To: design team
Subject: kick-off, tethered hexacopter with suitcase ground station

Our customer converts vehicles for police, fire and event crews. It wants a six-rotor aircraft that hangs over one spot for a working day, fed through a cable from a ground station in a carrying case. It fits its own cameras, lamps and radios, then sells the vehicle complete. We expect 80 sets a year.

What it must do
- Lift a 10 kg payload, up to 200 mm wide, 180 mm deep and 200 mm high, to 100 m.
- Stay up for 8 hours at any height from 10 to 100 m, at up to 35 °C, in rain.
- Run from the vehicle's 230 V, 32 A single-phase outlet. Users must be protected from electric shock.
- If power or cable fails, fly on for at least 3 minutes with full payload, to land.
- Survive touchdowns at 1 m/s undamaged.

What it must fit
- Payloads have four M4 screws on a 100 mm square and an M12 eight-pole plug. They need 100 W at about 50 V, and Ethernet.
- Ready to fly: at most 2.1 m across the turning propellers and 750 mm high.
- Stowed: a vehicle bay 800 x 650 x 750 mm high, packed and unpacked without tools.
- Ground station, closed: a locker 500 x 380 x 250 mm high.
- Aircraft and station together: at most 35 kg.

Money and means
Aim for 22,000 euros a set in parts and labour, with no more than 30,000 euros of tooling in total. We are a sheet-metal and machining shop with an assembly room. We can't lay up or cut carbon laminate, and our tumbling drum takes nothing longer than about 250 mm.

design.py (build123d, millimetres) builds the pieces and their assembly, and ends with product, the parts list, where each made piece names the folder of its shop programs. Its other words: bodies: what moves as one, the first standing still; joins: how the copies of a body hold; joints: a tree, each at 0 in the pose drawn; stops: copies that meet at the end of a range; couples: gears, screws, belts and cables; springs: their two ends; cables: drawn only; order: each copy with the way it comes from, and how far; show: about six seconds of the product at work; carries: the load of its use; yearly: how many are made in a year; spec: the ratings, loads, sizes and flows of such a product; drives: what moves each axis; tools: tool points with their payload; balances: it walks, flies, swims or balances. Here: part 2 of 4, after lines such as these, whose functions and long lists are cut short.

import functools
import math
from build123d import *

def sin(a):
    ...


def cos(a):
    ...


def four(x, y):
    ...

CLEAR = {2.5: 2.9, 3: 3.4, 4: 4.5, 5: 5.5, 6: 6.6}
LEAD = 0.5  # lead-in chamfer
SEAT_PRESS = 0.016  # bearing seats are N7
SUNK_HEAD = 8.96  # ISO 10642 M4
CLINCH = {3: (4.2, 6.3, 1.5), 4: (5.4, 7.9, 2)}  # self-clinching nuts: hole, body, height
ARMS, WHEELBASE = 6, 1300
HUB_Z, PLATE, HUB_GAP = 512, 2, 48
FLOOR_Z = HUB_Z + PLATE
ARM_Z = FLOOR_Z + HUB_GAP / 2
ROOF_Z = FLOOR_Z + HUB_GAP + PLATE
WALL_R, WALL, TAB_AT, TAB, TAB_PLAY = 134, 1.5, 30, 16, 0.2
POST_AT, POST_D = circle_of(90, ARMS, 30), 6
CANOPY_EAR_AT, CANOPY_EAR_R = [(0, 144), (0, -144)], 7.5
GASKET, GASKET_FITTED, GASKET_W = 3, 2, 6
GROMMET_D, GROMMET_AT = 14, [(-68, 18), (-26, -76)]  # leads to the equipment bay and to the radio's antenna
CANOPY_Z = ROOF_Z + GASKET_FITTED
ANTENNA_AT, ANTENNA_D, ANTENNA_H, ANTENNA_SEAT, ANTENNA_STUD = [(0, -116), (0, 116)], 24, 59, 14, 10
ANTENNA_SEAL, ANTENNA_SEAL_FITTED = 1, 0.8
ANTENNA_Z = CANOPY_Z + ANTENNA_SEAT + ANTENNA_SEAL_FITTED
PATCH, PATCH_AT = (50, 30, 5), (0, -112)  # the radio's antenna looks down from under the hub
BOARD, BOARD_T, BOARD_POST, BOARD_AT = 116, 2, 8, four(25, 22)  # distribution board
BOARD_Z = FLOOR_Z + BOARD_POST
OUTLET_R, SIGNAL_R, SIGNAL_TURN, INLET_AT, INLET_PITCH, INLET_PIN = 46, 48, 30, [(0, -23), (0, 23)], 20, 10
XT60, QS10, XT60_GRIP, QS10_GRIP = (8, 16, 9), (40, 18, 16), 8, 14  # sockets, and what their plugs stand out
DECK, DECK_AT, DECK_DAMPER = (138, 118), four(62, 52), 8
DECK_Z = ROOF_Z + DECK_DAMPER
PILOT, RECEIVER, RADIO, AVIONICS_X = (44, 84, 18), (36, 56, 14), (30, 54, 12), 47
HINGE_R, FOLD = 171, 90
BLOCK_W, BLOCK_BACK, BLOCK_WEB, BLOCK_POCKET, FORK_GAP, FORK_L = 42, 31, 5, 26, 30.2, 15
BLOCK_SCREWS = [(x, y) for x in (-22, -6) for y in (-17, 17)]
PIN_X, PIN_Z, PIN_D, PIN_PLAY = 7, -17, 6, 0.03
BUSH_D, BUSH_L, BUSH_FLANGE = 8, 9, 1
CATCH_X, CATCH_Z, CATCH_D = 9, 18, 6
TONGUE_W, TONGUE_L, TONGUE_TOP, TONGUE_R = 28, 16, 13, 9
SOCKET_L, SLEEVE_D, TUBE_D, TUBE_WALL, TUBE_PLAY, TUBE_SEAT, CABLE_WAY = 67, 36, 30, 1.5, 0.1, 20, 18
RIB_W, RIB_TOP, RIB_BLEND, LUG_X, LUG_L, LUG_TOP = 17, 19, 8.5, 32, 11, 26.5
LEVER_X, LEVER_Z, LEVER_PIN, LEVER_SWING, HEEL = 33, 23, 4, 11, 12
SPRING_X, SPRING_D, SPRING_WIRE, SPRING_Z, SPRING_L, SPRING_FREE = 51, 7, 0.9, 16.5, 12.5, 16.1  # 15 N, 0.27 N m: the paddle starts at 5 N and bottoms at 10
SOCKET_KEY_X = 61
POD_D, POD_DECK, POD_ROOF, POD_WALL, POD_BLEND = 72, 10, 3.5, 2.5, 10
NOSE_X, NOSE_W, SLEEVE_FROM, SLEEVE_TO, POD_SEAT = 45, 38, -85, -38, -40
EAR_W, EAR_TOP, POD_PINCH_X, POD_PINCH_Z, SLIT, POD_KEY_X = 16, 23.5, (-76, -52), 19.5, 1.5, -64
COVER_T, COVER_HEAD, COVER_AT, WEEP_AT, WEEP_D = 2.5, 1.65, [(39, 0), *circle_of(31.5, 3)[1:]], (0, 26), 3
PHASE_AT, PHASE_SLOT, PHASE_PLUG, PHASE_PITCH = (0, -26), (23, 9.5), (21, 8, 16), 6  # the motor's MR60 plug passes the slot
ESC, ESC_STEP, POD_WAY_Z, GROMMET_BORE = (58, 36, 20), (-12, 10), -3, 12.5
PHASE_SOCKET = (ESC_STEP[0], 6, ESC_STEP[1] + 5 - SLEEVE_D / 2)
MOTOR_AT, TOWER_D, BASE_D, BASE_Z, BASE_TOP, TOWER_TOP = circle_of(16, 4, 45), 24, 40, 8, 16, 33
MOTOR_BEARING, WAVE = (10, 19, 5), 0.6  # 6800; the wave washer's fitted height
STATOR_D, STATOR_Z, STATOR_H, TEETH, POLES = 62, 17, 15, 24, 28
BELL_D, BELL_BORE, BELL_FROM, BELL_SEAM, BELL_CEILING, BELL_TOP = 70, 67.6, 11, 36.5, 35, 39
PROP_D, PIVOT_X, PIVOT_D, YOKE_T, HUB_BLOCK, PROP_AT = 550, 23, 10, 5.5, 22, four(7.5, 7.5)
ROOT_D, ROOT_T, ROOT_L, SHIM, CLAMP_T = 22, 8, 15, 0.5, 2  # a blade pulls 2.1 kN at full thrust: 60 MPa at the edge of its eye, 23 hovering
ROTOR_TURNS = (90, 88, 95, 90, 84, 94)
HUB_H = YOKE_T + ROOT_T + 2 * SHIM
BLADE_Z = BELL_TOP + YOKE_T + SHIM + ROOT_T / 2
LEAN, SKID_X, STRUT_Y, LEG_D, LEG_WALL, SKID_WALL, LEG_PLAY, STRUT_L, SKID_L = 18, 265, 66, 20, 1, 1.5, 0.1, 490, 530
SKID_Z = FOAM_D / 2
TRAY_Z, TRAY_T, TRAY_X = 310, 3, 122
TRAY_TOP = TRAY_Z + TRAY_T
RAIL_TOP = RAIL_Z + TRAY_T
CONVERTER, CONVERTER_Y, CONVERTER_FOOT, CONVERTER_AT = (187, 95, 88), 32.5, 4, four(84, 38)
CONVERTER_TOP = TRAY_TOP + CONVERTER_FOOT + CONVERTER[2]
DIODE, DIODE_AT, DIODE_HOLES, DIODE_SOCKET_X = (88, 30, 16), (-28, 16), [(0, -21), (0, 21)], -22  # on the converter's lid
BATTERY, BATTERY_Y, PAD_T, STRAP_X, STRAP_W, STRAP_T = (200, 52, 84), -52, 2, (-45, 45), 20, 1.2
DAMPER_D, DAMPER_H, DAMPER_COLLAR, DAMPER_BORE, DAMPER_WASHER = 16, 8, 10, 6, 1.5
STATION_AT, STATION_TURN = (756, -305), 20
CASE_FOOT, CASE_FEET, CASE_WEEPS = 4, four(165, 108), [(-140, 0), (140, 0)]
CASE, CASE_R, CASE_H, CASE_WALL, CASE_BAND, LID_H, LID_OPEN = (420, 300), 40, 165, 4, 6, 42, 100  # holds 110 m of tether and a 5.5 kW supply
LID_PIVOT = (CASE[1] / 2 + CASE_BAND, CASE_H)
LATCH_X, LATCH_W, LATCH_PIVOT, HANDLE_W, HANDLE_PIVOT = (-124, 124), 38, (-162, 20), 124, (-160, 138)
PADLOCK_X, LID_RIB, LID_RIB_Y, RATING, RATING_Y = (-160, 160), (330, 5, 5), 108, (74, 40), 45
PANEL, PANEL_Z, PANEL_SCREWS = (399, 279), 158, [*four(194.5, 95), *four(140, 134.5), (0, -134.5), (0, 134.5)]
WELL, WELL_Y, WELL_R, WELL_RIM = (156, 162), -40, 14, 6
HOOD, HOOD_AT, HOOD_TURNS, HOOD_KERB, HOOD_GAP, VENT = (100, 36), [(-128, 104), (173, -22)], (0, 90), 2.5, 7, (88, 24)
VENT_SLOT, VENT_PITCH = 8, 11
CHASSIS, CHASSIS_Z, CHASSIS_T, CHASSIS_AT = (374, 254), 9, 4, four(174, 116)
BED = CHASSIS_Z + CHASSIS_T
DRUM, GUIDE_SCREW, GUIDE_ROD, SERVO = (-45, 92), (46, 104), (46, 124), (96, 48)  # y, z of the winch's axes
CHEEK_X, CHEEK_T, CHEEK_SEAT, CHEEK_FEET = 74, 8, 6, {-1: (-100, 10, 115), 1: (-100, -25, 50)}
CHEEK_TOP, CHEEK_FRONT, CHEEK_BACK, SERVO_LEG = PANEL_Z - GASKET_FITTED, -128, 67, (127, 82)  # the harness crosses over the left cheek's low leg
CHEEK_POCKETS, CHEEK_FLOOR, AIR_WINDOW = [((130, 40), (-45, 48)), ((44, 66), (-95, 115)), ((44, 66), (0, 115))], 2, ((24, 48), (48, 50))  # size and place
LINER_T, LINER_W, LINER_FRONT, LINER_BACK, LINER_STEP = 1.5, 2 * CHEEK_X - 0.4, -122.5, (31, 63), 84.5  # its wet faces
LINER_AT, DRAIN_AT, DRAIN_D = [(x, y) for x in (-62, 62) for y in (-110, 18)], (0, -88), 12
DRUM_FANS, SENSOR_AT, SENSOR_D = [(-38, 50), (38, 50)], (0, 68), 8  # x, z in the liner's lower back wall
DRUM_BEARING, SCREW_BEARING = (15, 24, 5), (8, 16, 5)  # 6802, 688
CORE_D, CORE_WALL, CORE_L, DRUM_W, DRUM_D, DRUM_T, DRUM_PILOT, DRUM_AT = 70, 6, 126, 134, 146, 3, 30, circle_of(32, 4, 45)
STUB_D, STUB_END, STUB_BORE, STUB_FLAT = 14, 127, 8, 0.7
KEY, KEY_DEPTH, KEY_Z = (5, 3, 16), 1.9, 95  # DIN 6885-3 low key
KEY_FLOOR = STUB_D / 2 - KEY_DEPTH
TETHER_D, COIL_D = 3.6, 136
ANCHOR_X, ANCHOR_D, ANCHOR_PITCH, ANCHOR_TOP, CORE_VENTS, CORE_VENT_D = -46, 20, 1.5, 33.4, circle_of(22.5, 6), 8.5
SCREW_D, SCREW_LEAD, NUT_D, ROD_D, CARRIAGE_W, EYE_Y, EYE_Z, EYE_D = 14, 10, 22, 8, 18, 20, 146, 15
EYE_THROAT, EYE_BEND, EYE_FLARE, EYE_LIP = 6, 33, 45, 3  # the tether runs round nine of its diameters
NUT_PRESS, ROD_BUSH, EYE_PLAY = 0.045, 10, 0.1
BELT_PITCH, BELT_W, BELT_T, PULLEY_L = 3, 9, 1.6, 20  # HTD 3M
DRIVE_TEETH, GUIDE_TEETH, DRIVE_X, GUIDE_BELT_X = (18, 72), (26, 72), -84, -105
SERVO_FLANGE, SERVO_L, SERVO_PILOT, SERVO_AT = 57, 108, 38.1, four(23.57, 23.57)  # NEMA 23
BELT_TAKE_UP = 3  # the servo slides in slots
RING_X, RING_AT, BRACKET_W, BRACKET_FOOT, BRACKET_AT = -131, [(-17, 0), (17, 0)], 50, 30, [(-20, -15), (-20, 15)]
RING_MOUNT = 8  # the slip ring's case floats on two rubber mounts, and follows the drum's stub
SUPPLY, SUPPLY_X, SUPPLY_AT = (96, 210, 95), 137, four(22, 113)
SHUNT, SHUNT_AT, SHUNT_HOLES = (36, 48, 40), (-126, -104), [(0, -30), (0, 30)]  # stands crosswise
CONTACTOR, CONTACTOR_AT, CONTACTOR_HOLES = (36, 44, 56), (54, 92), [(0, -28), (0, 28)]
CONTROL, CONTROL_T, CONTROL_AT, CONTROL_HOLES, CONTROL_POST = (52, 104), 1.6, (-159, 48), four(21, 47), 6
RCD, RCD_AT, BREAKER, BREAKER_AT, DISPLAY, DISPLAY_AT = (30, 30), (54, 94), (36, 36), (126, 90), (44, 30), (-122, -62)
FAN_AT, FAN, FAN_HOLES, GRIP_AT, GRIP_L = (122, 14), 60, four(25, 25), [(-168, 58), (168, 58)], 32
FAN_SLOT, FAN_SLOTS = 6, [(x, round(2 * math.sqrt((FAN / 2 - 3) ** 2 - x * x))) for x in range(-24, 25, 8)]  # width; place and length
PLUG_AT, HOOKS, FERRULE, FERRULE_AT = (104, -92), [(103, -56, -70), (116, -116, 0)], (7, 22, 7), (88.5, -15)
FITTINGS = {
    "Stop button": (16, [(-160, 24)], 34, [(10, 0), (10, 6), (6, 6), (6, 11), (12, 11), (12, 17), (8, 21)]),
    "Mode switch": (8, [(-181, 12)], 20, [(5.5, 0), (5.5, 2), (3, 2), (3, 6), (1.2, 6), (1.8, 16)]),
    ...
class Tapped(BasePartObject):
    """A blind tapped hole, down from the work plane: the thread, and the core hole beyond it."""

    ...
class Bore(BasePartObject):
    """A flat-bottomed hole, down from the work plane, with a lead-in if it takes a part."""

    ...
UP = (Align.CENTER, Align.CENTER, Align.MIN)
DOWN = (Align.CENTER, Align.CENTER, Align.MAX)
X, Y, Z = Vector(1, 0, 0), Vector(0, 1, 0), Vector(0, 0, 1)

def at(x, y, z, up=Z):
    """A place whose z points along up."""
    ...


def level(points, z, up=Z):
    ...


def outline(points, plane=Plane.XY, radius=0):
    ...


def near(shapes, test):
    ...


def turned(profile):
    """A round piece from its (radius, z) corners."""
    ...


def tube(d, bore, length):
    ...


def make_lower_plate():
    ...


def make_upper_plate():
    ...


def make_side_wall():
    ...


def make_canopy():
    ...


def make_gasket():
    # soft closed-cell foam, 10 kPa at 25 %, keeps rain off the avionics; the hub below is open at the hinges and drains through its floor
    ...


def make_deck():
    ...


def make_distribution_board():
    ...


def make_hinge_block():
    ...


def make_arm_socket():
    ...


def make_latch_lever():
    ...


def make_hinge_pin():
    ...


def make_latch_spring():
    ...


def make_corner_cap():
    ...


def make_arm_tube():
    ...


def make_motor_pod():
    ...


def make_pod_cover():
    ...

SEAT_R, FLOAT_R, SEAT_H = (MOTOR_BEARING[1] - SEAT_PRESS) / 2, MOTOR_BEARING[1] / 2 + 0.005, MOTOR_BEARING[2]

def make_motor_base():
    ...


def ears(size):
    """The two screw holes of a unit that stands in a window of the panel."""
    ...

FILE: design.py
def shifted(origin, points):
    return [(origin[0] + x, origin[1] + y) for x, y in points]


WINDOWS = [(RCD, RCD_AT), (BREAKER, BREAKER_AT), (DISPLAY, DISPLAY_AT)]
UNIT_SCREWS = [p for size, place in WINDOWS for p in shifted(place, ears(size))]
GRIP_HOLES = [(x + side * GRIP_L / 2, y) for x, y in GRIP_AT for side in (1, -1)]


def make_panel():
    with BuildPart() as part:
        with BuildSketch():
            RectangleRounded(*PANEL, CASE_R - 10)
            with Locations((0, WELL_Y)):
                RectangleRounded(*WELL, WELL_R, mode=Mode.SUBTRACT)
            for thread, places, _, _ in FITTINGS.values():
                with Locations(*places):
                    Circle(thread / 2 + 0.15, mode=Mode.SUBTRACT)
            for size, place in WINDOWS:
                with Locations(place):
                    RectangleRounded(size[0] + 0.6, size[1] + 0.6, 1, mode=Mode.SUBTRACT)
            with Locations(FAN_AT):
                Circle(FAN / 2 - 3, mode=Mode.SUBTRACT)
            with Locations(*PANEL_SCREWS, *UNIT_SCREWS, *GRIP_HOLES, *shifted(FAN_AT, FAN_HOLES)):
                Circle(CLEAR[3] / 2, mode=Mode.SUBTRACT)
            with Locations(PANEL_EARTH_AT):
                Circle(CLEAR[4] / 2, mode=Mode.SUBTRACT)
            for place, turn in zip(HOOD_AT, HOOD_TURNS):
                with Locations(Location(place, turn)):  # slots under each hood, too narrow for a finger
                    with GridLocations(VENT_PITCH, 0, VENT[0] // VENT_PITCH, 1):
                        SlotOverall(VENT[1], VENT_SLOT, rotation=90, mode=Mode.SUBTRACT)
        extrude(amount=PLATE)
    return part.part


def make_vent_hood():
    """A kerb round the panel's vent, and a roof on posts that keeps rain and fingers out."""
    with BuildPart() as part:
        with BuildSketch():
            RectangleRounded(*HOOD, 5)
            RectangleRounded(*VENT, 3, mode=Mode.SUBTRACT)
        extrude(amount=HOOD_KERB)
        with GridLocations(VENT[0] / 4, (HOOD[1] + VENT[1]) / 2, 5, 2):
            Cylinder(2, HOOD_KERB + HOOD_GAP, align=UP)
        with BuildSketch(Plane.XY.offset(HOOD_KERB + HOOD_GAP)):
            RectangleRounded(HOOD[0] + 4, HOOD[1] + 4, 7)
        extrude(amount=PLATE)
        chamfer(part.edges().group_by(Axis.Z)[-1], 1)
    return part.part


def make_well_rim():
    """Keeps the tether off the panel's edge."""
    with BuildPart() as part:
        with BuildSketch():
            RectangleRounded(WELL[0] + 2 * WELL_RIM, WELL[1] + 2 * WELL_RIM, WELL_R + WELL_RIM)
            RectangleRounded(WELL[0] - 1, WELL[1] - 1, WELL_R - 0.5, mode=Mode.SUBTRACT)
        extrude(amount=PLATE)
    return part.part


def make_well_gasket():
    front, back = WELL_Y - WELL[1] / 2, CHEEK_BACK - GASKET_W
    with BuildPart() as part:
        with BuildSketch():
            with Locations((0, (front + back) / 2)):
                RectangleRounded(WELL[0] + 2 * GASKET_W, back - front + 2 * GASKET_W, 4)
                RectangleRounded(WELL[0], back - front, 2, mode=Mode.SUBTRACT)
        extrude(amount=GASKET)
    return part.part


def fan_opening():
    """Upright slots that a finger doesn't pass, and the fan's screw holes."""
    with BuildSketch() as sketch:
        for x, length in FAN_SLOTS:
            with Locations((x, 0)):
                SlotOverall(length, FAN_SLOT, rotation=90)
        with Locations(*FAN_HOLES):
            Circle(CLEAR[3] / 2)
    return sketch.sketch


def make_well_liner():
    """Its floor's underside at z = 0; x runs to the back of the case. It is bent at a radius of one thickness, and sealed to the cheeks with silicone."""
    t, top, step = LINER_T, CHEEK_TOP - BED, LINER_STEP - BED
    wet = [(LINER_FRONT, top), (LINER_FRONT, t), (LINER_BACK[0], t), (LINER_BACK[0], step), (LINER_BACK[1], step), (LINER_BACK[1], top)]
    dry = [(LINER_FRONT - t, top), (LINER_FRONT - t, 0), (LINER_BACK[0] + t, 0), (LINER_BACK[0] + t, step - t), (LINER_BACK[1] + t, step - t), (LINER_BACK[1] + t, top)]
    wall = Plane((LINER_BACK[0], 0, -BED), x_dir=Y, z_dir=X)
    with BuildPart() as part:
        with BuildSketch(Plane.XZ) as side:
            add(outline(wet + dry[::-1]))
            for corners, radius in (([wet[1], wet[2], dry[3], wet[4]], t), ([dry[1], dry[2], wet[3], dry[4]], 2 * t)):
                fillet(near(side.vertices(), lambda p: any(math.dist((p.X, p.Y), corner) < 0.1 for corner in corners)), radius)
        extrude(amount=LINER_W / 2, both=True)
        with BuildSketch(wall):
            with Locations(*DRUM_FANS):
                add(fan_opening())
            with Locations(SENSOR_AT):
                Circle(SENSOR_D / 2 + 0.15)
        extrude(amount=t, mode=Mode.SUBTRACT)
        with Locations(*[(y, x, t) for x, y in LINER_AT]):
            Bore(CLEAR[4], t)
        with Locations((DRAIN_AT[1], DRAIN_AT[0], t)):
            Bore(DRAIN_D, t)
    return part.part


FOOT_HOLES = [(side * (CHEEK_X + CHEEK_T / 2), y) for side in (1, -1) for y in CHEEK_FEET[side]]
BRACKET_HOLES, SUPPLY_HOLES = shifted((RING_X, DRUM[0]), BRACKET_AT), shifted((SUPPLY_X, 0), SUPPLY_AT)
EARTH_AT, PANEL_EARTH_AT = (-176, -78), (-170, -108)  # the panel is masked from anodising under its lug
CHASSIS_M4 = [*BRACKET_HOLES, *SUPPLY_HOLES, *shifted(CONTACTOR_AT, CONTACTOR_HOLES), *shifted(SHUNT_AT, [(y, x) for x, y in SHUNT_HOLES]), EARTH_AT]
CHASSIS_M3 = shifted(CONTROL_AT, CONTROL_HOLES)


def make_chassis():
    with BuildPart() as part:
        with BuildSketch():
            RectangleRounded(*CHASSIS, 22)
            with Locations(*CHASSIS_AT, *FOOT_HOLES):
                Circle(CLEAR[4] / 2, mode=Mode.SUBTRACT)
            with Locations((0, -35)):
                RectangleRounded(110, 130, 15, mode=Mode.SUBTRACT)
        extrude(amount=CHASSIS_T)
        with Locations(*CHASSIS_M4, *LINER_AT):
            Hole(4 / 2)
        with Locations(*CHASSIS_M3):
            Hole(3 / 2)
    return part.part


def cheek(side):
    """A side plate of the winch, its inner face at x = 0."""
    inward = X * -side
    back = [(CHEEK_BACK, BED)] if side > 0 else [(SERVO_LEG[0], BED), SERVO_LEG, (CHEEK_BACK, SERVO_LEG[1])]
    with BuildPart() as part:
        with BuildSketch(Plane.YZ) as plan:
            add(outline([(CHEEK_FRONT, BED), *back, (CHEEK_BACK, CHEEK_TOP), (CHEEK_FRONT, CHEEK_TOP)]))
            if side < 0:
                fillet([v for v in plan.vertices() if BED + 1 < v.Y < CHEEK_TOP - 1], 10)
                with Locations(AIR_WINDOW[1]):  # the drum's fans draw through here
                    RectangleRounded(*AIR_WINDOW[0], 9, mode=Mode.SUBTRACT)
        extrude(amount=CHEEK_T, dir=X * side)
        with BuildSketch(Plane.YZ):
            for size, place in CHEEK_POCKETS:
                with Locations(place):
                    RectangleRounded(*size, 12)
        extrude(amount=CHEEK_T - CHEEK_FLOOR, dir=X * side, mode=Mode.SUBTRACT)
        for (y, z), (_, seat, _) in ((DRUM, DRUM_BEARING), (GUIDE_SCREW, SCREW_BEARING)):
            with Locations(at(0, y, z, inward)):
                Bore(seat - SEAT_PRESS, CHEEK_SEAT, LEAD)
                Bore(seat - 3, CHEEK_T)
        with Locations(at(0, *GUIDE_ROD, inward)):
            Bore(ROD_D + 0.05, CHEEK_SEAT, LEAD)
        if side < 0:
            with BuildSketch(Plane.YZ):
                with Locations(SERVO):
                    SlotCenterToCenter(BELT_TAKE_UP, SERVO_PILOT + 0.2)
                    with Locations(*SERVO_AT):
                        SlotCenterToCenter(BELT_TAKE_UP, CLEAR[4])
            extrude(amount=-CHEEK_T, mode=Mode.SUBTRACT)
        with Locations(*[at(side * CHEEK_T / 2, y, BED, -Z) for y in CHEEK_FEET[side]]):
            Tapped(4, 8.5)
    return part.part


def make_left_cheek():
    return cheek(-1)


def make_right_cheek():
    return cheek(1)


def make_drum_core():
    with BuildPart() as part:
        Cylinder(CORE_D / 2, CORE_L)
        Hole(CORE_D / 2 - CORE_WALL)
        with Locations(*level(DRUM_AT, CORE_L / 2), *level(DRUM_AT, -CORE_L / 2, -Z)):
            Tapped(3, 7)
        with Locations(at(0, CORE_D / 2, ANCHOR_X, Y)):  # M20 x 1.5 for the tether's anchor; its socket comes out through here
            Bore(ANCHOR_D, 12)
    return part.part


JOURNAL_R, JOURNAL_FROM = DRUM_BEARING[0] / 2 + 0.003, CHEEK_X + CHEEK_SEAT - DRUM_BEARING[2]
SPIGOT_R, HUB_FROM, JOURNAL_TO = CORE_D / 2 - CORE_WALL - 0.1, CORE_L / 2 - 3, CHEEK_X + CHEEK_SEAT + 1


def drum_hub_profile(driven):
    """From the outer end inward; z is the distance from the drum's middle."""
    end = [(STUB_D / 2 - LEAD, STUB_END), (STUB_D / 2 - 0.01, STUB_END - LEAD), (STUB_D / 2 - 0.01, JOURNAL_TO)] if driven else [(JOURNAL_R - LEAD, JOURNAL_TO)]
    return [*end, (JOURNAL_R, JOURNAL_TO - LEAD), (JOURNAL_R, JOURNAL_FROM), (8.7, JOURNAL_FROM), (8.7, DRUM_W / 2 + DRUM_T),
            (DRUM_PILOT / 2 - LEAD, DRUM_W / 2 + DRUM_T), (DRUM_PILOT / 2, DRUM_W / 2 + DRUM_T - LEAD), (DRUM_PILOT / 2, DRUM_W / 2), (CORE_D / 2, DRUM_W / 2), (CORE_D / 2, CORE_L / 2),
            (SPIGOT_R, CORE_L / 2), (SPIGOT_R, HUB_FROM + LEAD), (SPIGOT_R - LEAD, HUB_FROM)]


def drum_hub(driven):
    profile = drum_hub_profile(driven)
    with BuildPart() as part:
        revolve(outline([(STUB_BORE / 2, profile[0][1]), *profile, (STUB_BORE / 2, HUB_FROM)], Plane.XZ), Axis.Z)
        with Locations(*DRUM_AT):
            Hole(CLEAR[3] / 2)
        with Locations(*CORE_VENTS):
            Hole(CORE_VENT_D / 2)
        if driven:  # keyway for the drum's pulley, flat for the guide's
            with BuildSketch(Plane.YZ.offset(KEY_FLOOR)):
                with Locations((0, KEY_Z)):
                    SlotOverall(KEY[2] + 0.2, KEY[0], rotation=90)
            extrude(amount=KEY[1], mode=Mode.SUBTRACT)
            with Locations((STUB_D / 2 - STUB_FLAT, 0, 4 - GUIDE_BELT_X)):
                Box(5, STUB_D, STUB_END, align=(Align.MIN, Align.CENTER, Align.MIN), mode=Mode.SUBTRACT)
    return part.part


def make_drive_hub():
    return drum_hub(True)


def make_idle_hub():
    return drum_hub(False)


def make_drum_flange():
    with BuildPart() as part:
        with BuildSketch():
            Circle(DRUM_D / 2)
            Circle(DRUM_PILOT / 2 + 0.1, mode=Mode.SUBTRACT)
            with Locations(*DRUM_AT):
                Circle(CLEAR[3] / 2, mode=Mode.SUBTRACT)
            with Locations(*CORE_VENTS):
                Circle(CORE_VENT_D / 2, mode=Mode.SUBTRACT)
            with PolarLocations(53, 12):  # vents, for the cable's heat
                Circle(9, mode=Mode.SUBTRACT)
        extrude(amount=DRUM_T)
    return part.part


def make_carriage():
    (y, screw), rod = GUIDE_SCREW, GUIDE_ROD[1]
    with BuildPart() as part:
        with BuildSketch(Plane.YZ) as side:
            add(outline([(y - 14, screw - 15), (y + 14, screw - 15), (y + 14, EYE_Z + 10), (EYE_Y - 11, EYE_Z + 10), (EYE_Y - 11, EYE_Z), (y - 14, EYE_Z)]))
            fillet([v for v in side.vertices() if v.X > y - 15], 5.5)
        extrude(amount=CARRIAGE_W / 2, both=True)
        with Locations(at(CARRIAGE_W / 2, y, screw, X)):
            Bore(NUT_D - NUT_PRESS, CARRIAGE_W, LEAD)
        with Locations(at(CARRIAGE_W / 2, y, rod, X)):
            Bore(ROD_BUSH, CARRIAGE_W, LEAD)
        with Locations((0, EYE_Y, EYE_Z + 10)):
            Bore(EYE_D + EYE_PLAY, 10, LEAD)
    return part.part


BRACKET_TOP, BRACKET_R, RING_D = DRUM[1] - BED + 22, 2, 22


def make_ring_bracket():
    with BuildPart() as part:
        with BuildSketch(Plane.XZ) as side:
            add(outline([(-BRACKET_FOOT, 0), (PLATE, 0), (PLATE, BRACKET_TOP), (0, BRACKET_TOP), (0, PLATE), (-BRACKET_FOOT, PLATE)]))
            fillet(near(side.vertices(), lambda p: p.X == PLATE and p.Y < 1), BRACKET_R + PLATE)
            fillet(near(side.vertices(), lambda p: abs(p.X) < 0.1 and abs(p.Y - PLATE) < 0.1), BRACKET_R)
        extrude(amount=BRACKET_W / 2, both=True)
        with Locations(*level(BRACKET_AT, PLATE)):
            Bore(CLEAR[4], PLATE)
        with Locations(at(0, 0, DRUM[1] - BED, -X)):
            Bore(14, PLATE)
        with Locations(*[at(0, y, DRUM[1] - BED + z, -X) for y, z in RING_AT]):
            Bore(CLINCH[3][0], PLATE)
    return part.part


def make_control_board():
    with BuildPart() as part:
        with BuildSketch():
            Rectangle(*CONTROL)
            with Locations(*CONTROL_HOLES):
                Circle(3.2 / 2, mode=Mode.SUBTRACT)
        extrude(amount=CONTROL_T)
    return part.part


# ================================================================ bought parts
# Units are drawn by their outsides and mountings, without terminals and insides
@functools.cache
def screw(kind, d, length):
    """ISO 4762 cap or ISO 7380 button head."""
    key = {3: 2.5, 4: 3, 6: 5}[d] if kind == "cap" else {3: 2, 4: 2.5, 6: 4}[d]
    r, h = ({3: 2.75, 4: 3.5, 6: 5}[d], d) if kind == "cap" else ({3: 2.85, 4: 3.8, 6: 5.25}[d], 0.55 * d)
    head = [(r, 0.9 * h), (0.9 * r, h)] if kind == "cap" else [(r, 0.15 * h), (0.9 * r, 0.42 * h), (0.7 * r, 0.78 * h), (0.44 * r, h)]
    with BuildPart() as part:
        revolve(outline([(0, -length), (0.38 * d, -length), (d / 2, 0.12 * d - length), (d / 2, 0), (r, 0), *head, (0, h)], Plane.XZ), Axis.Z)
        with BuildSketch(Plane.XY.offset(h)):
            RegularPolygon(key / 2, 6, major_radius=False)
        extrude(amount=-0.55 * h, mode=Mode.SUBTRACT)
    return part.part


def sunk_screw(length):
    """ISO 10642 M4, the top of its head at z = 0."""
    with BuildPart() as part:
        add(turned([(0, -length), (1.52, -length), (2, 0.48 - length), (2, 2 - SUNK_HEAD / 2), (SUNK_HEAD / 2, 0), (0, 0)]))
        with BuildSketch():
            RegularPolygon(1.25, 6, major_radius=False)
        extrude(amount=-1.5, mode=Mode.SUBTRACT)
    return part.part


def hexagon(flats, height, bore):
    with BuildPart() as part:
        with BuildSketch():
            RegularPolygon(flats / 2, 6, major_radius=False)
            Circle(bore / 2, mode=Mode.SUBTRACT)
        extrude(amount=height)
    return part.part


def clinch_nut(d):
    hole, body, height = CLINCH[d]
    return turned([(d / 2, -0.9), (hole / 2, -0.9), (hole / 2, 0), (body / 2, 0), (body / 2, height), (d / 2, height)])


def lock_nut():
    """ISO 10511 M4."""
    with BuildPart() as part:
        add(hexagon(7, 3.2, 4))
        add(turned([(2, 3.2), (3.3, 3.2), (3.3, 4.5), (2.8, 5), (2, 5)]))
    return part.part


def drum_key():
    with BuildPart() as part:
        with BuildSketch(Plane.YZ):
            SlotOverall(KEY[2], KEY[0], rotation=90)
        extrude(amount=KEY[1])
    return part.part


def dowel(d, length):
    return turned([(0, 0), (d / 2 - 0.3, 0), (d / 2, 0.3), (d / 2, length - 0.3), (d / 2 - 0.3, length), (0, length)])


def rings(bore, outside, width):
    split_d = bore + 0.32 * (outside - bore)
    return tube(split_d, bore, width), tube(outside, split_d + 0.2, width)


def e_clip():
    with BuildPart() as part:
        with BuildSketch():
            Circle(5.5)
            Circle(2.5, mode=Mode.SUBTRACT)
            Polygon((0, -2.05), (6, -2.05), (6, 2.05), (0, 2.05), align=None, mode=Mode.SUBTRACT)
        extrude(amount=0.7)
    return part.part


def spacer(height, stud=0):
    """An M3 hexagon spacer, tapped through or with a stud below."""
    with BuildPart() as part:
        add(hexagon(5.5, height, 3))
        if stud:
            Cylinder(1.5, stud, align=DOWN)
            Cylinder(2, 1, align=UP)
    return part.part


def plate_post(d, length, thread):
    with BuildPart() as part:
        Cylinder(d / 2, length, align=UP)
        with Locations((0, 0, length), at(0, 0, 0, -Z)):
            Bore(thread, 9)
    return part.part


def damper_bush():
    """As fitted, half a millimetre shorter than free; its collar stands in the tray."""
    return turned([(DAMPER_BORE / 2, -1.3), (DAMPER_COLLAR / 2, -1.3), (DAMPER_COLLAR / 2, 0), (DAMPER_D / 2, 0), (DAMPER_D / 2, DAMPER_H), (DAMPER_BORE / 2, DAMPER_H)])


def bobbin(d, waist, height, thread, stud):
    """A soft mount with a stud below and a tapped hole on top."""
    return turned([(0, -stud), (thread / 2, -stud), (thread / 2, 0), (d / 2, 0), (d / 2, 1), (waist / 2, height / 2), (d / 2, height - 1), (d / 2, height), (thread / 2, height), (thread / 2, height - 5.5), (0, height - 5.5)])


def block(size, radius=2):
    with BuildPart() as part:
        with BuildSketch():
            RectangleRounded(size[0], size[1], radius)
        extrude(amount=size[2])
    return part.part


def cased_unit(size):
    """A cased board with a row of sockets at each end."""
    with BuildPart() as part:
        add(block(size, 3))
        chamfer(part.edges().group_by(Axis.Z)[-1], 1)
        with Locations(*[(x, y, size[2] / 2) for x, y in four(size[0] / 5, size[1] / 2)]):
            Box(size[0] / 4, 2, 4, mode=Mode.SUBTRACT)
    return part.part


def power_socket(size):
    with BuildPart() as part:
        add(block(size, 2))
        with Locations((0, 0, size[2])):
            Box(size[0] - 2, size[1] - 2, 14, mode=Mode.SUBTRACT)
    return part.part


def power_plug(size, grip):
    with BuildPart() as part:
        add(block((size[0], size[1], grip), 2))
        Box(size[0] - 1.96, size[1] - 1.96, 7, align=DOWN)
    return part.part


def stator():
    with BuildPart() as part:
        with BuildSketch(Plane.XY.offset(STATOR_Z)):
            Circle(20.5)
            Circle(TOWER_D / 2 + 0.02, mode=Mode.SUBTRACT)
            with PolarLocations(25, TEETH):
                Rectangle(10, 2.4)
            with PolarLocations(STATOR_D / 2 - 0.8, TEETH):
                Rectangle(1.3, 6.4)
        extrude(amount=STATOR_H)
        with PolarLocations(25.2, TEETH):
            with Locations((0, 0, STATOR_Z + STATOR_H / 2)):
                Box(8, 5, STATOR_H + 4)
    return part.part


def magnet_ring():
    with BuildPart() as part:
        with Locations((0, 0, BELL_FROM)):
            add(tube(BELL_D, BELL_BORE, BELL_SEAM - BELL_FROM))
        with PolarLocations(STATOR_D / 2 + 0.4, POLES):
            with Locations((0, 0, STATOR_Z)):
                Box(2.8, 5.8, STATOR_H, align=(Align.MIN, Align.CENTER, Align.MIN))
    return part.part


def antenna():
    r = ANTENNA_D / 2
    return turned([(0, -9), (ANTENNA_STUD / 2, -9), (ANTENNA_STUD / 2, 0), (r + 1, 0), (r + 1, 2), (r + 0.2, 3), (r + 0.2, 15), (r + 1, 16), (r + 1, 18.5), (r, 19.5),
                   (r - 0.7, ANTENNA_H - 2), (r - 2.5, ANTENNA_H), (0, ANTENNA_H)])


CONVERTER_LID_AT = shifted((DIODE_AT[0], DIODE_AT[1] - CONVERTER_Y), DIODE_HOLES)

def converter():
    length, width, height = CONVERTER
    with BuildPart() as part:
        with Locations((0, 0, CONVERTER_FOOT)):
            add(block(CONVERTER, 4))
        with Locations(*[(0, side * width / 2, 16 + 11 * k) for side in (1, -1) for k in range(7)]):
            Box(length - 20, 6, 6, mode=Mode.SUBTRACT)
        with Locations(*[(side * length / 2, 8 * k, 18) for side in (1, -1) for k in range(-4, 5)]):
            Box(24, 5, 18, mode=Mode.SUBTRACT)
        with Locations(at(length / 2, 0, height - 20, X)):  # the tether's socket
            Box(28, 28, 3, align=UP)
            Cylinder(10, 16, align=UP)
        with Locations(at(length / 2 + 16, 0, height - 20, X)):
            Bore(16, 10)
        with Locations(*CONVERTER_AT):
            Cylinder(4.5, CONVERTER_FOOT, align=UP)
        with Locations(*level(CONVERTER_AT, 0, -Z), *level(CONVERTER_LID_AT, CONVERTER_FOOT + height)):
            Bore(4, 8)
    return part.part


def backup_diode():
    with BuildPart() as part:
        add(footed(DIODE, DIODE_HOLES))
        with Locations((DIODE_SOCKET_X, 0, DIODE[2])):  # the battery's socket
            Box(QS10[0] - 2, QS10[1] - 2, 14, mode=Mode.SUBTRACT)
    return part.part


def battery():
    with BuildPart() as part:
        Box(*BATTERY, align=UP)
        fillet(part.edges().filter_by(Axis.X), 3)
    return part.part


def strap():
    stack = TRAY_T + PAD_T + BATTERY[2]
    with BuildPart() as part:
        with BuildSketch(Plane.YZ):
            with Locations((0, stack / 2)):
                RectangleRounded(BATTERY[1] + 2 * STRAP_T, stack + 2 * STRAP_T, STRAP_T)
                Rectangle(BATTERY[1], stack, mode=Mode.SUBTRACT)
        extrude(amount=STRAP_W / 2, both=True)
    return part.part


def eye_nut():
    with BuildPart() as part:
        Cone(8.5, 7, 9, align=UP)
        with Locations(at(0, 0, 18.5, Y)):
            Torus(11, 3)
        with Locations(at(0, 0, 0, -Z)):
            Bore(6, 8.5)
    return part.part


def case_plan(inset):
    with BuildSketch() as sketch:
        RectangleRounded(CASE[0] - 2 * inset, CASE[1] - 2 * inset, CASE_R - inset)
    return sketch.sketch


def lid_rear(h):
    """Where a point of the lid's rear face, h above its rim, lies when the lid is open."""
    return LID_PIVOT[0] - CASE_BAND * cos(LID_OPEN) + h * sin(LID_OPEN), LID_PIVOT[1] + CASE_BAND * sin(LID_OPEN) + h * cos(LID_OPEN)


def case_base():
    front, inner = -CASE[1] / 2, CASE_BAND + CASE_WALL
    with BuildPart() as part:
        extrude(case_plan(CASE_BAND), amount=CASE_H)
        fillet(part.edges().group_by(Axis.Z)[0], 8)
        extrude(Pos(0, 0, CASE_H) * case_plan(0), amount=-17)
        with Locations(*[(x + side * 24, front + 4, 12) for x in LATCH_X for side in (1, -1)], *[(x, -front - 4, 12) for x in (-100, 100)]):
            Box(5, 8, CASE_H - 20, align=UP)
        with Locations(*[(x, LATCH_PIVOT[0] - 3, CASE_H + LATCH_PIVOT[1] - 36.8) for x in LATCH_X]):  # catches
            Box(24, 20, 10, align=(Align.CENTER, Align.MIN, Align.MIN))
        with Locations(*[(side * (HANDLE_W / 2 + 4.3), HANDLE_PIVOT[0] + 5, HANDLE_PIVOT[1]) for side in (1, -1)]):
            Box(8, 26, 18)
        with Locations(*[at(side * (HANDLE_W / 2 + 1), *HANDLE_PIVOT, X * -side) for side in (1, -1)]):
            Cylinder(2.5, 12, align=UP)
        for x in (-155, -60, 135):  # hinge knuckles, with the lid's stop
            knuckle = [(-front - 1, CASE_H - 17), (lid_rear(14)[0], CASE_H - 6), lid_rear(14), lid_rear(8), (LID_PIVOT[0], CASE_H), (-front - 1, CASE_H - 1)]
            length = 120 if x == -60 else 20
            extrude(outline(knuckle, Plane.YZ.offset(x)), amount=length, dir=X)
            with Locations(at(x, *LID_PIVOT, X)):
                Cylinder(5.5, length, align=UP)
        with Locations(at(0, *LID_PIVOT, X)):
            Cylinder(2, 300)
        with BuildPart(mode=Mode.SUBTRACT) as room:
            extrude(Pos(0, 0, CASE_WALL) * case_plan(inner), amount=CASE_H)
            fillet(room.edges().group_by(Axis.Z)[0], 4)
        extrude(Pos(0, 0, PANEL_Z) * (case_plan(inner - 1) - case_plan(inner + 10)), amount=-8)
        with Locations(*level(CHASSIS_AT, 2)):
            Cylinder(7, CHASSIS_Z - 2, align=UP)
        with Locations(*level(CHASSIS_AT, CHASSIS_Z)):
            Bore(4, 7)
        with Locations(*level(PANEL_SCREWS, PANEL_Z)):
            Bore(3, 7)
        with Locations(*CASE_FEET):
            Cylinder(14, CASE_FOOT, align=DOWN)
        with Locations((*DRAIN_AT, CASE_WALL)):
            Bore(DRAIN_D, CASE_WALL)
        with Locations(*level(CASE_WEEPS, CASE_WALL)):
            Bore(6, CASE_WALL)
        with Locations(*[(x, front - 4, CASE_H - 4) for x in PADLOCK_X]):
            Box(16, 16, 6)
            Cylinder(3, 6, mode=Mode.SUBTRACT)
    return part.part


def case_lid():
    """Its rim at z = 0."""
    front, inner = -CASE[1] / 2, CASE_BAND + CASE_WALL
    with BuildPart() as part:
        extrude(case_plan(CASE_BAND), amount=LID_H)
        fillet(part.edges().group_by(Axis.Z)[-1], 12)
        extrude(case_plan(0), amount=15)
        with BuildPart() as bumpers:
            extrude(case_plan(-CASE_BAND), amount=30)
            fillet(bumpers.edges().group_by(Axis.Z)[-1], 2.5)
            Box(90, 400, 80, mode=Mode.SUBTRACT)
            with Locations((0, 2)):
                Box(500, 160, 80, mode=Mode.SUBTRACT)
            with Locations((0, 220)):
                Box(500, 200, 80, mode=Mode.SUBTRACT)
        with Locations(*[(x + side * (LATCH_W / 2 + 3.3), LATCH_PIVOT[0] + 1, LATCH_PIVOT[1]) for x in LATCH_X for side in (1, -1)]):
            Box(6, 14, 14)
        with Locations(*[at(x, *LATCH_PIVOT, X) for x in LATCH_X]):
            Cylinder(2, LATCH_W + 4)
        for x in (-134.7, 60.3):
            extrude(outline([(-front - 1, 0.5), (LID_PIVOT[0], 0), (LID_PIVOT[0] + 3, 4), (-front - 1, 12)], Plane.YZ.offset(x)), amount=74.4, dir=X)
            with Locations(at(x, LID_PIVOT[0], 0, X)):
                Cylinder(5.5, 74.4, align=UP)
        with Locations(at(0, LID_PIVOT[0], 0, X)):
            Cylinder(2.1, 400, mode=Mode.SUBTRACT)
        with BuildPart(mode=Mode.SUBTRACT) as room:
            extrude(case_plan(inner), amount=LID_H - CASE_WALL)
            fillet(room.edges().group_by(Axis.Z)[-1], 8)
        extrude(case_plan(3) - case_plan(7), amount=3, mode=Mode.SUBTRACT)
        with BuildSketch(Plane.XY.offset(LID_H - CASE_WALL)):
            with Locations((0, LID_RIB_Y)):
                SlotOverall(*LID_RIB[:2])
        extrude(amount=-LID_RIB[2])
        with BuildSketch(Plane.XY.offset(LID_H - CASE_WALL)):  # frame round the rating plate
            with Locations((0, RATING_Y)):
                RectangleRounded(RATING[0] + 9, RATING[1] + 9, 6)
                RectangleRounded(RATING[0] + 3, RATING[1] + 3, 3, mode=Mode.SUBTRACT)
        extrude(amount=-1.5)
        with Locations(*[(x, front - 8, 4) for x in PADLOCK_X]):
            Box(16, 8, 6)
    return part.part


def lid_seal():
    with BuildPart() as part:
        extrude(case_plan(3.2) - case_plan(6.8), amount=4.3, dir=-Z)
    return part.part


def case_latch():
    """Shut, hanging from its pivot."""
    with BuildPart() as part:
        with BuildSketch(Plane.YZ):
            add(outline([(-7, 6), (-3, 6), (-3, -37), (4, -37), (4, -39), (-3, -43), (-3, -58), (-7, -58)]))
            Circle(5)
            Circle(2.1, mode=Mode.SUBTRACT)
        extrude(amount=LATCH_W / 2, both=True)
        with Locations(*[(0, -3, z) for z in (-12, -18, -24, -47, -52)]):
            Box(LATCH_W - 8, 2, 2.5, mode=Mode.SUBTRACT)
    return part.part


def case_handle():
    with BuildPart() as part:
        with BuildSketch(Plane.XZ):
            with Locations((0, -22)):
                RectangleRounded(HANDLE_W, 60, 7)
            with Locations((0, -9)):
                RectangleRounded(HANDLE_W - 44, 54, 8, mode=Mode.SUBTRACT)
        extrude(amount=6, both=True)
        with Locations(at(0, 0, 0, X)):
            Cylinder(2.6, HANDLE_W, mode=Mode.SUBTRACT)
    return part.part


def label(points):
    with BuildPart() as part:
        extrude(outline(points, radius=2), amount=0.5, dir=-Z)
    return part.part


def tether_coil():
    # nine layers of cable, drawn as one ring
    turns = int(DRUM_W / TETHER_D)
    step = DRUM_W / turns
    skin = [(COIL_D / 2 - 0.3 * (k % 2 == 0), step * k / 2 - DRUM_W / 2) for k in range(2 * turns + 1)]
    with BuildPart() as part:
        with BuildSketch(Plane.XZ):
            with BuildLine():
                Polyline(skin[0], (CORE_D / 2, -DRUM_W / 2), (CORE_D / 2, DRUM_W / 2), skin[-1])
                Polyline(*skin)
            make_face()
        revolve(axis=Axis.Z)
    return part.part


def pitch_r(teeth):
    return teeth * BELT_PITCH / math.pi / 2


BELT_SINK, BELT_AT = 0.4, 2  # the belt's pitch line lies outside the teeth's tips; its edge from the pulley's face


def pulley_hub(teeth):
    return min(round(pitch_r(teeth) - BELT_SINK), 16)


def pulley(teeth, bore, keyed=False):
    # only the small pulleys have flanges, so that the belts slide on from the side; teeth of pulleys and belts are left out
    r, hub = pitch_r(teeth) - BELT_SINK, pulley_hub(teeth)
    rim = [(r + 2.5, 0), (r + 2.5, 1), (r, 1), (r, 12), (r + 2.5, 12), (r + 2.5, 13)] if teeth < 40 else [(r, 0), (r, 13)]
    with BuildPart() as part:
        add(turned([(bore / 2, 0), *rim, (hub, 13), (hub, PULLEY_L), (bore / 2, PULLEY_L)]))
        if keyed:
            Box(KEY_FLOOR + KEY[1] + 0.2, KEY[0] + 0.03, PULLEY_L, align=(Align.MIN, Align.CENTER, Align.MIN), mode=Mode.SUBTRACT)
        with Locations(at(hub, 0, SET_SCREW_Z, X)):
            Bore(4, hub)
    return part.part


def set_screw():
    with BuildPart() as part:
        add(turned([(0, -5), (1.55, -5), (2, -4.5), (2, 0), (0, 0)]))
        with BuildSketch():
            RegularPolygon(1, 6, major_radius=False)
        extrude(amount=-1.95, mode=Mode.SUBTRACT)
    return part.part


def flatted(shaft, start):
    """An 8 mm shaft with a flat for a set screw."""
    with BuildPart() as part:
        add(shaft)
        with Locations((4 - STUB_FLAT, 0, start)):
            Box(2, 8, 40, align=(Align.MIN, Align.CENTER, Align.MIN), mode=Mode.SUBTRACT)
    return part.part


def servo_shaft():
    return flatted(turned([(0, -36), (4, -36), (4, 30), (0, 30)]), 14)


def hinge_bush():
    return turned([(PIN_D / 2 + 0.02, -BUSH_L), (BUSH_D / 2 + 0.02, -BUSH_L), (BUSH_D / 2 + 0.02, 0), (6, 0), (6, BUSH_FLANGE), (PIN_D / 2 + 0.02, BUSH_FLANGE)])


def grommet():
    r = GROMMET_D / 2
    return turned([(r - 2, -1.5), (r + 1.5, -1.5), (r + 1.5, 0), (r, 0), (r, PLATE), (r + 1.5, PLATE), (r + 1.5, PLATE + 1.5), (r - 2, PLATE + 1.5)])


def pod_grommet():
    r = CABLE_WAY / 2 + 0.3
    return turned([(GROMMET_BORE / 2, -7.5), (r - 0.6, -7.5), (r, -6.5), (r, 0), (r + 0.7, 0), (r + 0.7, 1.5), (GROMMET_BORE / 2, 1.5)])


def speed_controller():
    """Low over its transistors, where the motor's leads lie; the motor's socket is in the step."""
    x, y, z = PHASE_SOCKET
    with BuildPart() as part:
        add(block(ESC, 9))
        with Locations((ESC_STEP[0], 0, ESC_STEP[1])):
            Box(*ESC, align=(Align.MIN, Align.CENTER, Align.MIN), mode=Mode.SUBTRACT)
        with Locations((x, y, z + SLEEVE_D / 2)):
            Box(14, PHASE_PLUG[0] - 2, PHASE_PLUG[1] - 2, mode=Mode.SUBTRACT)
    return part.part


def eyelet():
    """A trumpet that flares both ways from its throat; z = 0 on the carriage."""
    def flare(angle):
        return Vector(EYE_THROAT / 2 + EYE_BEND * (1 - cos(angle)), 4 + EYE_BEND * sin(angle))

    foot, mouth = flare(-25), flare(EYE_FLARE)
    lip = mouth + Vector(cos(EYE_FLARE), -sin(EYE_FLARE)) * EYE_LIP
    with BuildPart() as part:
        with BuildSketch(Plane.XZ):
            with BuildLine():
                ThreePointArc(foot, flare(0), mouth)
                ThreePointArc(mouth, lip + Vector(0, EYE_LIP), lip + Vector(EYE_LIP, 0))
                Polyline(lip + Vector(EYE_LIP, 0), lip - Vector(0, EYE_LIP), (EYE_D / 2 + 1, 13), (EYE_D / 2 + 1, 0), (EYE_D / 2, 0), (EYE_D / 2, foot.Y), foot)
            make_face()
        revolve(axis=Axis.Z)
    return part.part


ANCHOR_L, ANCHOR_TAIL, DRUM_SOCKET_L = 22, 12, 22


def tether_anchor():
    """Its mouth at z = 0. A cone inside wedges the tether's braid, and its tail is the tether's plug."""
    r, mouth = ANCHOR_D / 2, ANCHOR_D / 2 - TETHER_D / 2 - 0.7
    with BuildPart() as part:
        with BuildSketch(Plane.XZ):
            with BuildLine():
                Polyline((r - 0.5, 0), (r, 0), (r, -10), (ANCHOR_TAIL / 2, -12), (ANCHOR_TAIL / 2, -ANCHOR_L), (0, -ANCHOR_L), (0, -mouth), (r - 0.5 - mouth, -mouth))
                RadiusArc((r - 0.5 - mouth, -mouth), (r - 0.5, 0), mouth)
            make_face()
        revolve(axis=Axis.Z)
    return part.part


def drum_socket():
    r = ANCHOR_TAIL / 2
    return turned([(0, -DRUM_SOCKET_L), (4, -DRUM_SOCKET_L), (r + 1.5, 8 - DRUM_SOCKET_L), (r + 1.5, 0), (r - 0.02, 0), (r - 0.02, -8), (0, -8)])


def drain():
    """From under the case's floor, z = 0, to the liner's."""
    r = DRAIN_D / 2 + 0.2
    return turned([(4, -1.5), (r + 3, -1.5), (r + 3, 0), (r, 0), (r, BED + LINER_T), (4, BED + LINER_T)])


def coil_sensor():
    return turned([(0, -22), (SENSOR_D / 2, -22), (SENSOR_D / 2, 0), (5.5, 0), (5.5, 2), (2.5, 2), (2.5, 1), (0, 1)])


def earth_lug():
    with BuildPart() as part:
        Cylinder(5, 2, align=UP)
        Box(16, 6, 2, align=(Align.MIN, Align.CENTER, Align.MIN))
        with Locations((12, 0)):
            Box(8, 6, 6, align=UP)
        Hole(CLEAR[4] / 2)
    return part.part


def belt(a, teeth_a, b, teeth_b):
    def loop(grow):
        span, ra, rb = Vector(*b) - Vector(*a), pitch_r(teeth_a) - BELT_SINK + grow, pitch_r(teeth_b) - BELT_SINK + grow
        ways = [span.normalized().rotate(Axis.Z, side * math.degrees(math.acos((ra - rb) / span.length))) for side in (1, -1)]
        with BuildSketch() as sketch:
            with BuildLine():
                for way in ways:
                    Line(Vector(*a) + way * ra, Vector(*b) + way * rb)
                ThreePointArc(Vector(*a) + ways[0] * ra, Vector(*a) - span.normalized() * ra, Vector(*a) + ways[1] * ra)
                ThreePointArc(Vector(*b) + ways[0] * rb, Vector(*b) + span.normalized() * rb, Vector(*b) + ways[1] * rb)
            make_face()
        return sketch.sketch

    with BuildPart() as part:
        extrude(Plane.YZ * (loop(BELT_T) - loop(0)), amount=BELT_W, dir=-X)
    return part.part


def servo_case():
    """Its flange at z = 0, the shaft toward +z."""
    with BuildPart() as part:
        with BuildSketch():
            RectangleRounded(SERVO_FLANGE, SERVO_FLANGE, 4)
        extrude(amount=-SERVO_L)
        Cylinder(SERVO_PILOT / 2, 1.6, align=UP)
        with Locations(*SERVO_AT):
            Bore(4, 10)
        with Locations((0, 0, 1.6)):
            Bore(8.1, 38)
    return part.part


def guide_screw():
    """Along z, which is the station's -x."""
    j = JOURNAL_FROM
    return flatted(turned([(0, -j - 6), (4, -j - 6), (4, -j), (5.2, -j), (5.2, 1 - CHEEK_X), (SCREW_D / 2, 1 - CHEEK_X), (SCREW_D / 2, CHEEK_X - 1), (5.2, CHEEK_X - 1), (5.2, j), (4, j),
                           (4, STUB_END - 1), (0, STUB_END - 1)]), 4 - GUIDE_BELT_X)


def slip_ring_case():
    with BuildPart() as part:
        Cylinder(RING_D / 2, 36, align=UP)
        Cylinder(22, 2.5, align=UP)
        with Locations(*[(y, z) for y, z in RING_AT]):
            Hole(CLEAR[3] / 2)
        with Locations(at(0, 0, 0, -Z)):
            Bore(STUB_BORE + 0.1, 20)
    return part.part


def footed(size, holes):
    """A unit on a flange with holes for M4."""
    with BuildPart() as part:
        add(block(size, 3))
        Box(min(size[0], 2 * max(x for x, _ in holes) + 16), 2 * max(y for _, y in holes) + 12, 2, align=UP)
        with Locations(*holes):
            Hole(CLEAR[4] / 2)
    return part.part


def high_voltage_supply():
    with BuildPart() as part:
        add(footed(SUPPLY, SUPPLY_AT))
        with Locations((FAN_AT[0] - SUPPLY_X, FAN_AT[1], SUPPLY[2])):  # its own fan, under the panel's
            Bore(FAN - 4, 20)
            Cylinder(12, 20, align=DOWN)
        with Locations(*[(SUPPLY[0] / 2, 12 * k, SUPPLY[2] / 2) for k in range(-7, 8)]):
            Box(20, 6, SUPPLY[2] - 24, mode=Mode.SUBTRACT)
    return part.part


def window_unit(size, depth, lever):
    """A unit that stands in a window of the panel, whose underside is at z = 0."""
    with BuildPart() as part:
        Box(size[0], size[1] + 20, depth, align=DOWN)
        add(block((*size, 7 if lever else 3), 1.5))
        if lever:
            with Locations((0, -3, 7)):
                Box(size[0] - 8, 7, 8, align=UP)
        with Locations(*ears(size)):
            Bore(3, 8)
    return part.part


def fan():
    with BuildPart() as part:
        add(block((FAN, FAN, 25), 4))
        Hole(FAN / 2 - 2)
        Cylinder(13, 25, align=UP)
        with PolarLocations(20, 7):
            with Locations(Location((0, 0, 12), (35, 0, 0))):
                Box(18, 16, 1)
        with Locations(*FAN_HOLES):
            Hole(3 / 2)
    return part.part


def fan_guard():
    with BuildPart() as part:
        with BuildSketch():
            for r in (28, 21, 14, 7):
                Circle(r)
                Circle(r - 2, mode=Mode.SUBTRACT)
            with PolarLocations(20, 4, 45):
                Rectangle(28, 2)
            with Locations(*FAN_HOLES):
                Circle(4)
                Circle(CLEAR[3] / 2, mode=Mode.SUBTRACT)
        extrude(amount=1.6)
    return part.part


def panel_grip():
    with BuildPart() as part:
        with BuildSketch(Plane.XZ) as side:
            Rectangle(GRIP_L + 8, 22, align=(Align.CENTER, Align.MIN))
            fillet(side.vertices().group_by(Axis.Y)[-1], 5)
            Rectangle(GRIP_L - 8, 17, align=(Align.CENTER, Align.MIN), mode=Mode.SUBTRACT)
        extrude(amount=6, both=True)
        with Locations(*level([(GRIP_L / 2, 0), (-GRIP_L / 2, 0)], 0, -Z)):
            Bore(3, 8)
    return part.part


def fitting(name):
    thread, _, under, head = FITTINGS[name]
    return turned([(0, -under), (thread / 2 - 1, -under), (thread / 2 - 1, -9), (thread / 2, -9), (thread / 2, 0), *head, (0, head[-1][1])])


def panel_nut(thread):
    return hexagon(thread + 3, 3, thread)


def tether_plug():
    return turned([(0, 0), (3.5, 0), (4.5, 10), (8, 12), (8, 26), (9.5, 26), (9.5, 38), (7.9, 38), (7.9, 46), (0, 46)])


def tether_grip():
    with BuildPart() as part:
        add(block(FERRULE, 1.5))
        with Locations(at(0, 0, FERRULE[2] / 2, Y)):
            Hole(TETHER_D / 2)
    return part.part


def snap_hook():
    with BuildPart() as part:
        with BuildSketch():
            SlotOverall(46, 22)
            SlotOverall(38, 14, mode=Mode.SUBTRACT)
        extrude(amount=4)
        fillet(part.edges().filter_by(Plane.XY), 1.5)
    return part.part


# ================================================================ places
def on(frames, *places):
    return [frame * place for frame in frames for place in places]


ARM = [Rot(0, 0, 60 * k) * Pos(0, 0, ARM_Z) for k in range(ARMS)]
HINGE, POD = on(ARM, Pos(HINGE_R, 0, 0)), on(ARM, Pos(WHEELBASE / 2, 0, 0))
ROTOR = [pod * Rot(0, 0, turn) for pod, turn in zip(POD, ROTOR_TURNS)]
PIVOT = on(ROTOR, Pos(PIVOT_X, 0, BLADE_Z), Rot(0, 0, 180) * Pos(PIVOT_X, 0, BLADE_Z))
SIDES = [Rot(0, 0, 0), Rot(0, 0, 180)]
SKID = on(SIDES, Pos(SKID_X, 0, SKID_Z) * Rot(0, -LEAN, 0))
TEE = on(SKID, Pos(0, -STRUT_Y, 0), Pos(0, STRUT_Y, 0))
LEG_TOP, CLAMP = (on(TEE, Pos(0, 0, (z - SKID_Z) / cos(LEAN))) for z in (HUB_Z, RAIL_TOP))
BOARD_TOP, DECK_TOP, PROP_TOP = BOARD_Z + BOARD_T, DECK_Z + WALL, BELL_TOP + HUB_H + CLAMP_T
OUTLET = [Rot(0, 0, 60 * k) * Pos(OUTLET_R, 0, BOARD_TOP) for k in range(ARMS)]
INLET = level(INLET_AT, BOARD_Z, -Z)
STATION = Pos(*STATION_AT, CASE_FOOT) * Rot(0, 0, STATION_TURN)
LID = STATION * Pos(0, *LID_PIVOT) * Rot(-LID_OPEN, 0, 0) * Pos(0, -LID_PIVOT[0], 0)
LATCH = [LID * Pos(x, *LATCH_PIVOT) * Rot(-90, 0, 0) for x in LATCH_X]
DRUM_LEFT, DRUM_RIGHT, SCREW_LEFT, SCREW_RIGHT = (STATION * at(0, *axis, way) for axis in (DRUM, GUIDE_SCREW) for way in (-X, X))
SERVO_AXIS = STATION * at(0, *SERVO, -X)
PULLEYS = [SERVO_AXIS * Pos(0, 0, -DRIVE_X), DRUM_LEFT * Pos(0, 0, -DRIVE_X), DRUM_LEFT * Pos(0, 0, -GUIDE_BELT_X), SCREW_LEFT * Pos(0, 0, -GUIDE_BELT_X)]
PULLEY_BORES, SET_SCREW_Z = (8, STUB_D, STUB_D, 8), 16.5
SET_SCREW_SEATS = (4 - STUB_FLAT, KEY_FLOOR + KEY[1], STUB_D / 2 - STUB_FLAT, 4 - STUB_FLAT)
PANEL_TOP = PANEL_Z + PLATE
DAMPER_TOP, RING_FACE = TRAY_TOP + DAMPER_H, RING_MOUNT - RING_X
ANCHOR = DRUM_LEFT * at(0, ANCHOR_TOP, ANCHOR_X, Y)
BATTERY_SOCKET = (DIODE_AT[0] + DIODE_SOCKET_X, DIODE_AT[1], CONVERTER_TOP + DIODE[2])
NUT_THREADS = (8, 12, 16, 24)


def station(points, z, up=Z):
    return on([STATION], *level(points, z, up))


def liner_wall(points, dry=False):
    """Places on the liner's lower back wall, looking away from it."""
    return on([STATION], *[at(x, LINER_BACK[0] + LINER_T * dry, z, Y if dry else -Y) for x, z in points])


def nut_places(thread):
    return station([p for size, places, _, _ in FITTINGS.values() if size == thread for p in places], PANEL_Z, -Z)


def fitted(name):
    return copies(fitting(name), station(FITTINGS[name][1], PANEL_TOP))


def copies(piece, places):
    return [place * piece for place in places]


if __name__ == "__main__":
    motor_rings, drum_rings, screw_rings = rings(*MOTOR_BEARING), rings(*DRUM_BEARING), rings(*SCREW_BEARING)
    motor_seats = on(POD, Pos(0, 0, BASE_Z), Pos(0, 0, TOWER_TOP - SEAT_H))
    drum_seats, screw_seats = on([DRUM_LEFT, DRUM_RIGHT], Pos(0, 0, JOURNAL_FROM)), on([SCREW_LEFT, SCREW_RIGHT], Pos(0, 0, JOURNAL_FROM))
    assembly = Compound(children=[
        Pos(0, 0, HUB_Z) * make_lower_plate(),  # Lower plate-1
        Pos(0, 0, ROOF_Z - PLATE) * make_upper_plate(),  # Upper plate-1
        *copies(make_side_wall(), on(ARM, Rot(0, 0, 30) * at(WALL_R, 0, 0, X))),  # Side wall
        *copies(plate_post(POST_D, HUB_GAP, 3), level(POST_AT, FLOOR_Z)),  # Hub standoff
        *copies(screw("button", 3, 8), level(POST_AT, HUB_Z, -Z) + level(POST_AT, ROOF_Z)),  # Standoff screw
        *copies(clinch_nut(4), level(CANOPY_EAR_AT, ROOF_Z - PLATE, -Z)),  # Clinch nut
        *copies(clinch_nut(3), level(DECK_AT, ROOF_Z - PLATE, -Z)),  # Deck nut
        *copies(grommet(), level(GROMMET_AT, HUB_Z)),  # Grommet
        at(*PATCH_AT, HUB_Z, -Z) * block(PATCH, 4),  # Radio antenna-1
        Pos(0, 0, CANOPY_Z - GASKET) * make_gasket(),  # Canopy gasket-1
        Pos(0, 0, CANOPY_Z) * make_canopy(),  # Canopy-1
        *copies(screw("button", 4, 10), level(CANOPY_EAR_AT, CANOPY_Z + 3)),  # Canopy screw
        *copies(antenna(), level(ANTENNA_AT, ANTENNA_Z)),  # Antenna
        *copies(tube(ANTENNA_D, ANTENNA_STUD + 0.4, ANTENNA_SEAL), level(ANTENNA_AT, CANOPY_Z + ANTENNA_SEAT)),  # Antenna seal
        *copies(hexagon(13, 3, ANTENNA_STUD), level(ANTENNA_AT, CANOPY_Z + ANTENNA_SEAT - 3, -Z)),  # Antenna nut
        *copies(hexagon(5.5, BOARD_POST, 3), level(BOARD_AT, FLOOR_Z)),  # Board post
        Pos(0, 0, BOARD_Z) * make_distribution_board(),  # Distribution board-1
        *copies(screw("button", 3, 5), level(BOARD_AT, HUB_Z, -Z) + level(BOARD_AT, BOARD_TOP)),  # Board screw
        *copies(power_socket(XT60), OUTLET),  # Arm power socket
        *copies(power_plug(XT60, XT60_GRIP), on(OUTLET, Pos(0, 0, XT60[2]))),  # Arm power plug
        *copies(power_socket(QS10), INLET),  # Supply socket
        *copies(power_plug(QS10, QS10_GRIP), [*on(INLET, Pos(0, 0, QS10[2])), Pos(*BATTERY_SOCKET)]),  # Supply plug
        *copies(bobbin(8, 6, DECK_DAMPER, 3, 6), level(DECK_AT, ROOF_Z)),  # Deck damper
        Pos(0, 0, DECK_Z) * make_deck(),  # Avionics deck-1
        *copies(screw("button", 3, 6), level(DECK_AT, DECK_TOP)),  # Deck screw
        Pos(0, 0, DECK_TOP) * cased_unit(PILOT),  # Flight controller-1
        Pos(AVIONICS_X, 0, DECK_TOP) * cased_unit(RECEIVER),  # Positioning receiver-1
        Pos(-AVIONICS_X, 0, DECK_TOP) * cased_unit(RADIO),  # Radio-1
        *copies(make_hinge_block(), HINGE),  # Hinge block
        *copies(screw("button", 3, 8), on(HINGE, *level(BLOCK_SCREWS, HUB_Z - ARM_Z, -Z))),  # Lower block screw
        *copies(screw("cap", 3, 8), on(HINGE, *level(BLOCK_SCREWS, ROOF_Z - ARM_Z))),  # Upper block screw
        *copies(make_corner_cap(), on(HINGE, Pos(0, 0, ROOF_Z - ARM_Z))),  # Corner cap
        *copies(make_hinge_pin(), on(HINGE, at(PIN_X, BLOCK_W / 2, PIN_Z, Y))),  # Hinge pin
        *copies(e_clip(), on(HINGE, at(PIN_X, -BLOCK_W / 2 - 0.12, PIN_Z, -Y))),  # Hinge clip
        *copies(dowel(CATCH_D, 40), on(HINGE, at(CATCH_X, -20, CATCH_Z, Y))),  # Catch pin
        *copies(make_arm_socket(), HINGE),  # Arm socket
        *copies(hinge_bush(), on(HINGE, *[at(PIN_X, side * TONGUE_W / 2, PIN_Z, Y * side) for side in (1, -1)])),  # Hinge bush
        *copies(make_latch_spring(), on(HINGE, Pos(SPRING_X, 0, SPRING_Z))),  # Latch spring
        *copies(make_latch_lever(), HINGE),  # Latch lever
        *copies(dowel(LEVER_PIN, 16), on(HINGE, at(LEVER_X, -8, LEVER_Z, Y))),  # Lever pin
        *copies(make_arm_tube(), on(HINGE, Pos(TUBE_SEAT, 0, 0))),  # Arm tube
        *copies(screw("button", 3, 6), on(HINGE, Pos(SOCKET_KEY_X, 0, RIB_TOP))),  # Socket screw
        *copies(make_motor_pod(), POD),  # Motor pod
        *copies(pod_grommet(), on(POD, at(POD_SEAT, 0, POD_WAY_Z, -X))),  # Pod grommet
        *copies(screw("button", 3, 5), on(POD, at(POD_KEY_X, 0, -SLEEVE_D / 2, -Z))),  # Pod locating screw
        *copies(screw("cap", 3, 14), on(POD, *[at(x, EAR_W / 2 - 2, POD_PINCH_Z, Y) for x in POD_PINCH_X])),  # Pod pinch screw
        *copies(make_pod_cover(), on(POD, Pos(0, 0, -SLEEVE_D / 2))),  # Pod cover
        *copies(screw("button", 3, 8), on(POD, *level(COVER_AT, -SLEEVE_D / 2 - COVER_T, -Z))),  # Cover screw
        *copies(speed_controller(), on(POD, Pos(0, 0, -SLEEVE_D / 2))),  # Speed controller
        *copies(power_plug(PHASE_PLUG, PHASE_PLUG[2]), on(POD, at(*PHASE_SOCKET, X))),  # Phase plug
        *copies(make_motor_base(), POD),  # Motor base
        *copies(screw("button", 4, 10), on(POD, *level(MOTOR_AT, POD_DECK - POD_ROOF, -Z))),  # Motor screw
        *copies(stator(), POD),  # Stator
        *copies(motor_rings[1], motor_seats),  # Motor bearing outer ring
        *copies(motor_rings[0], motor_seats),  # Motor bearing inner ring
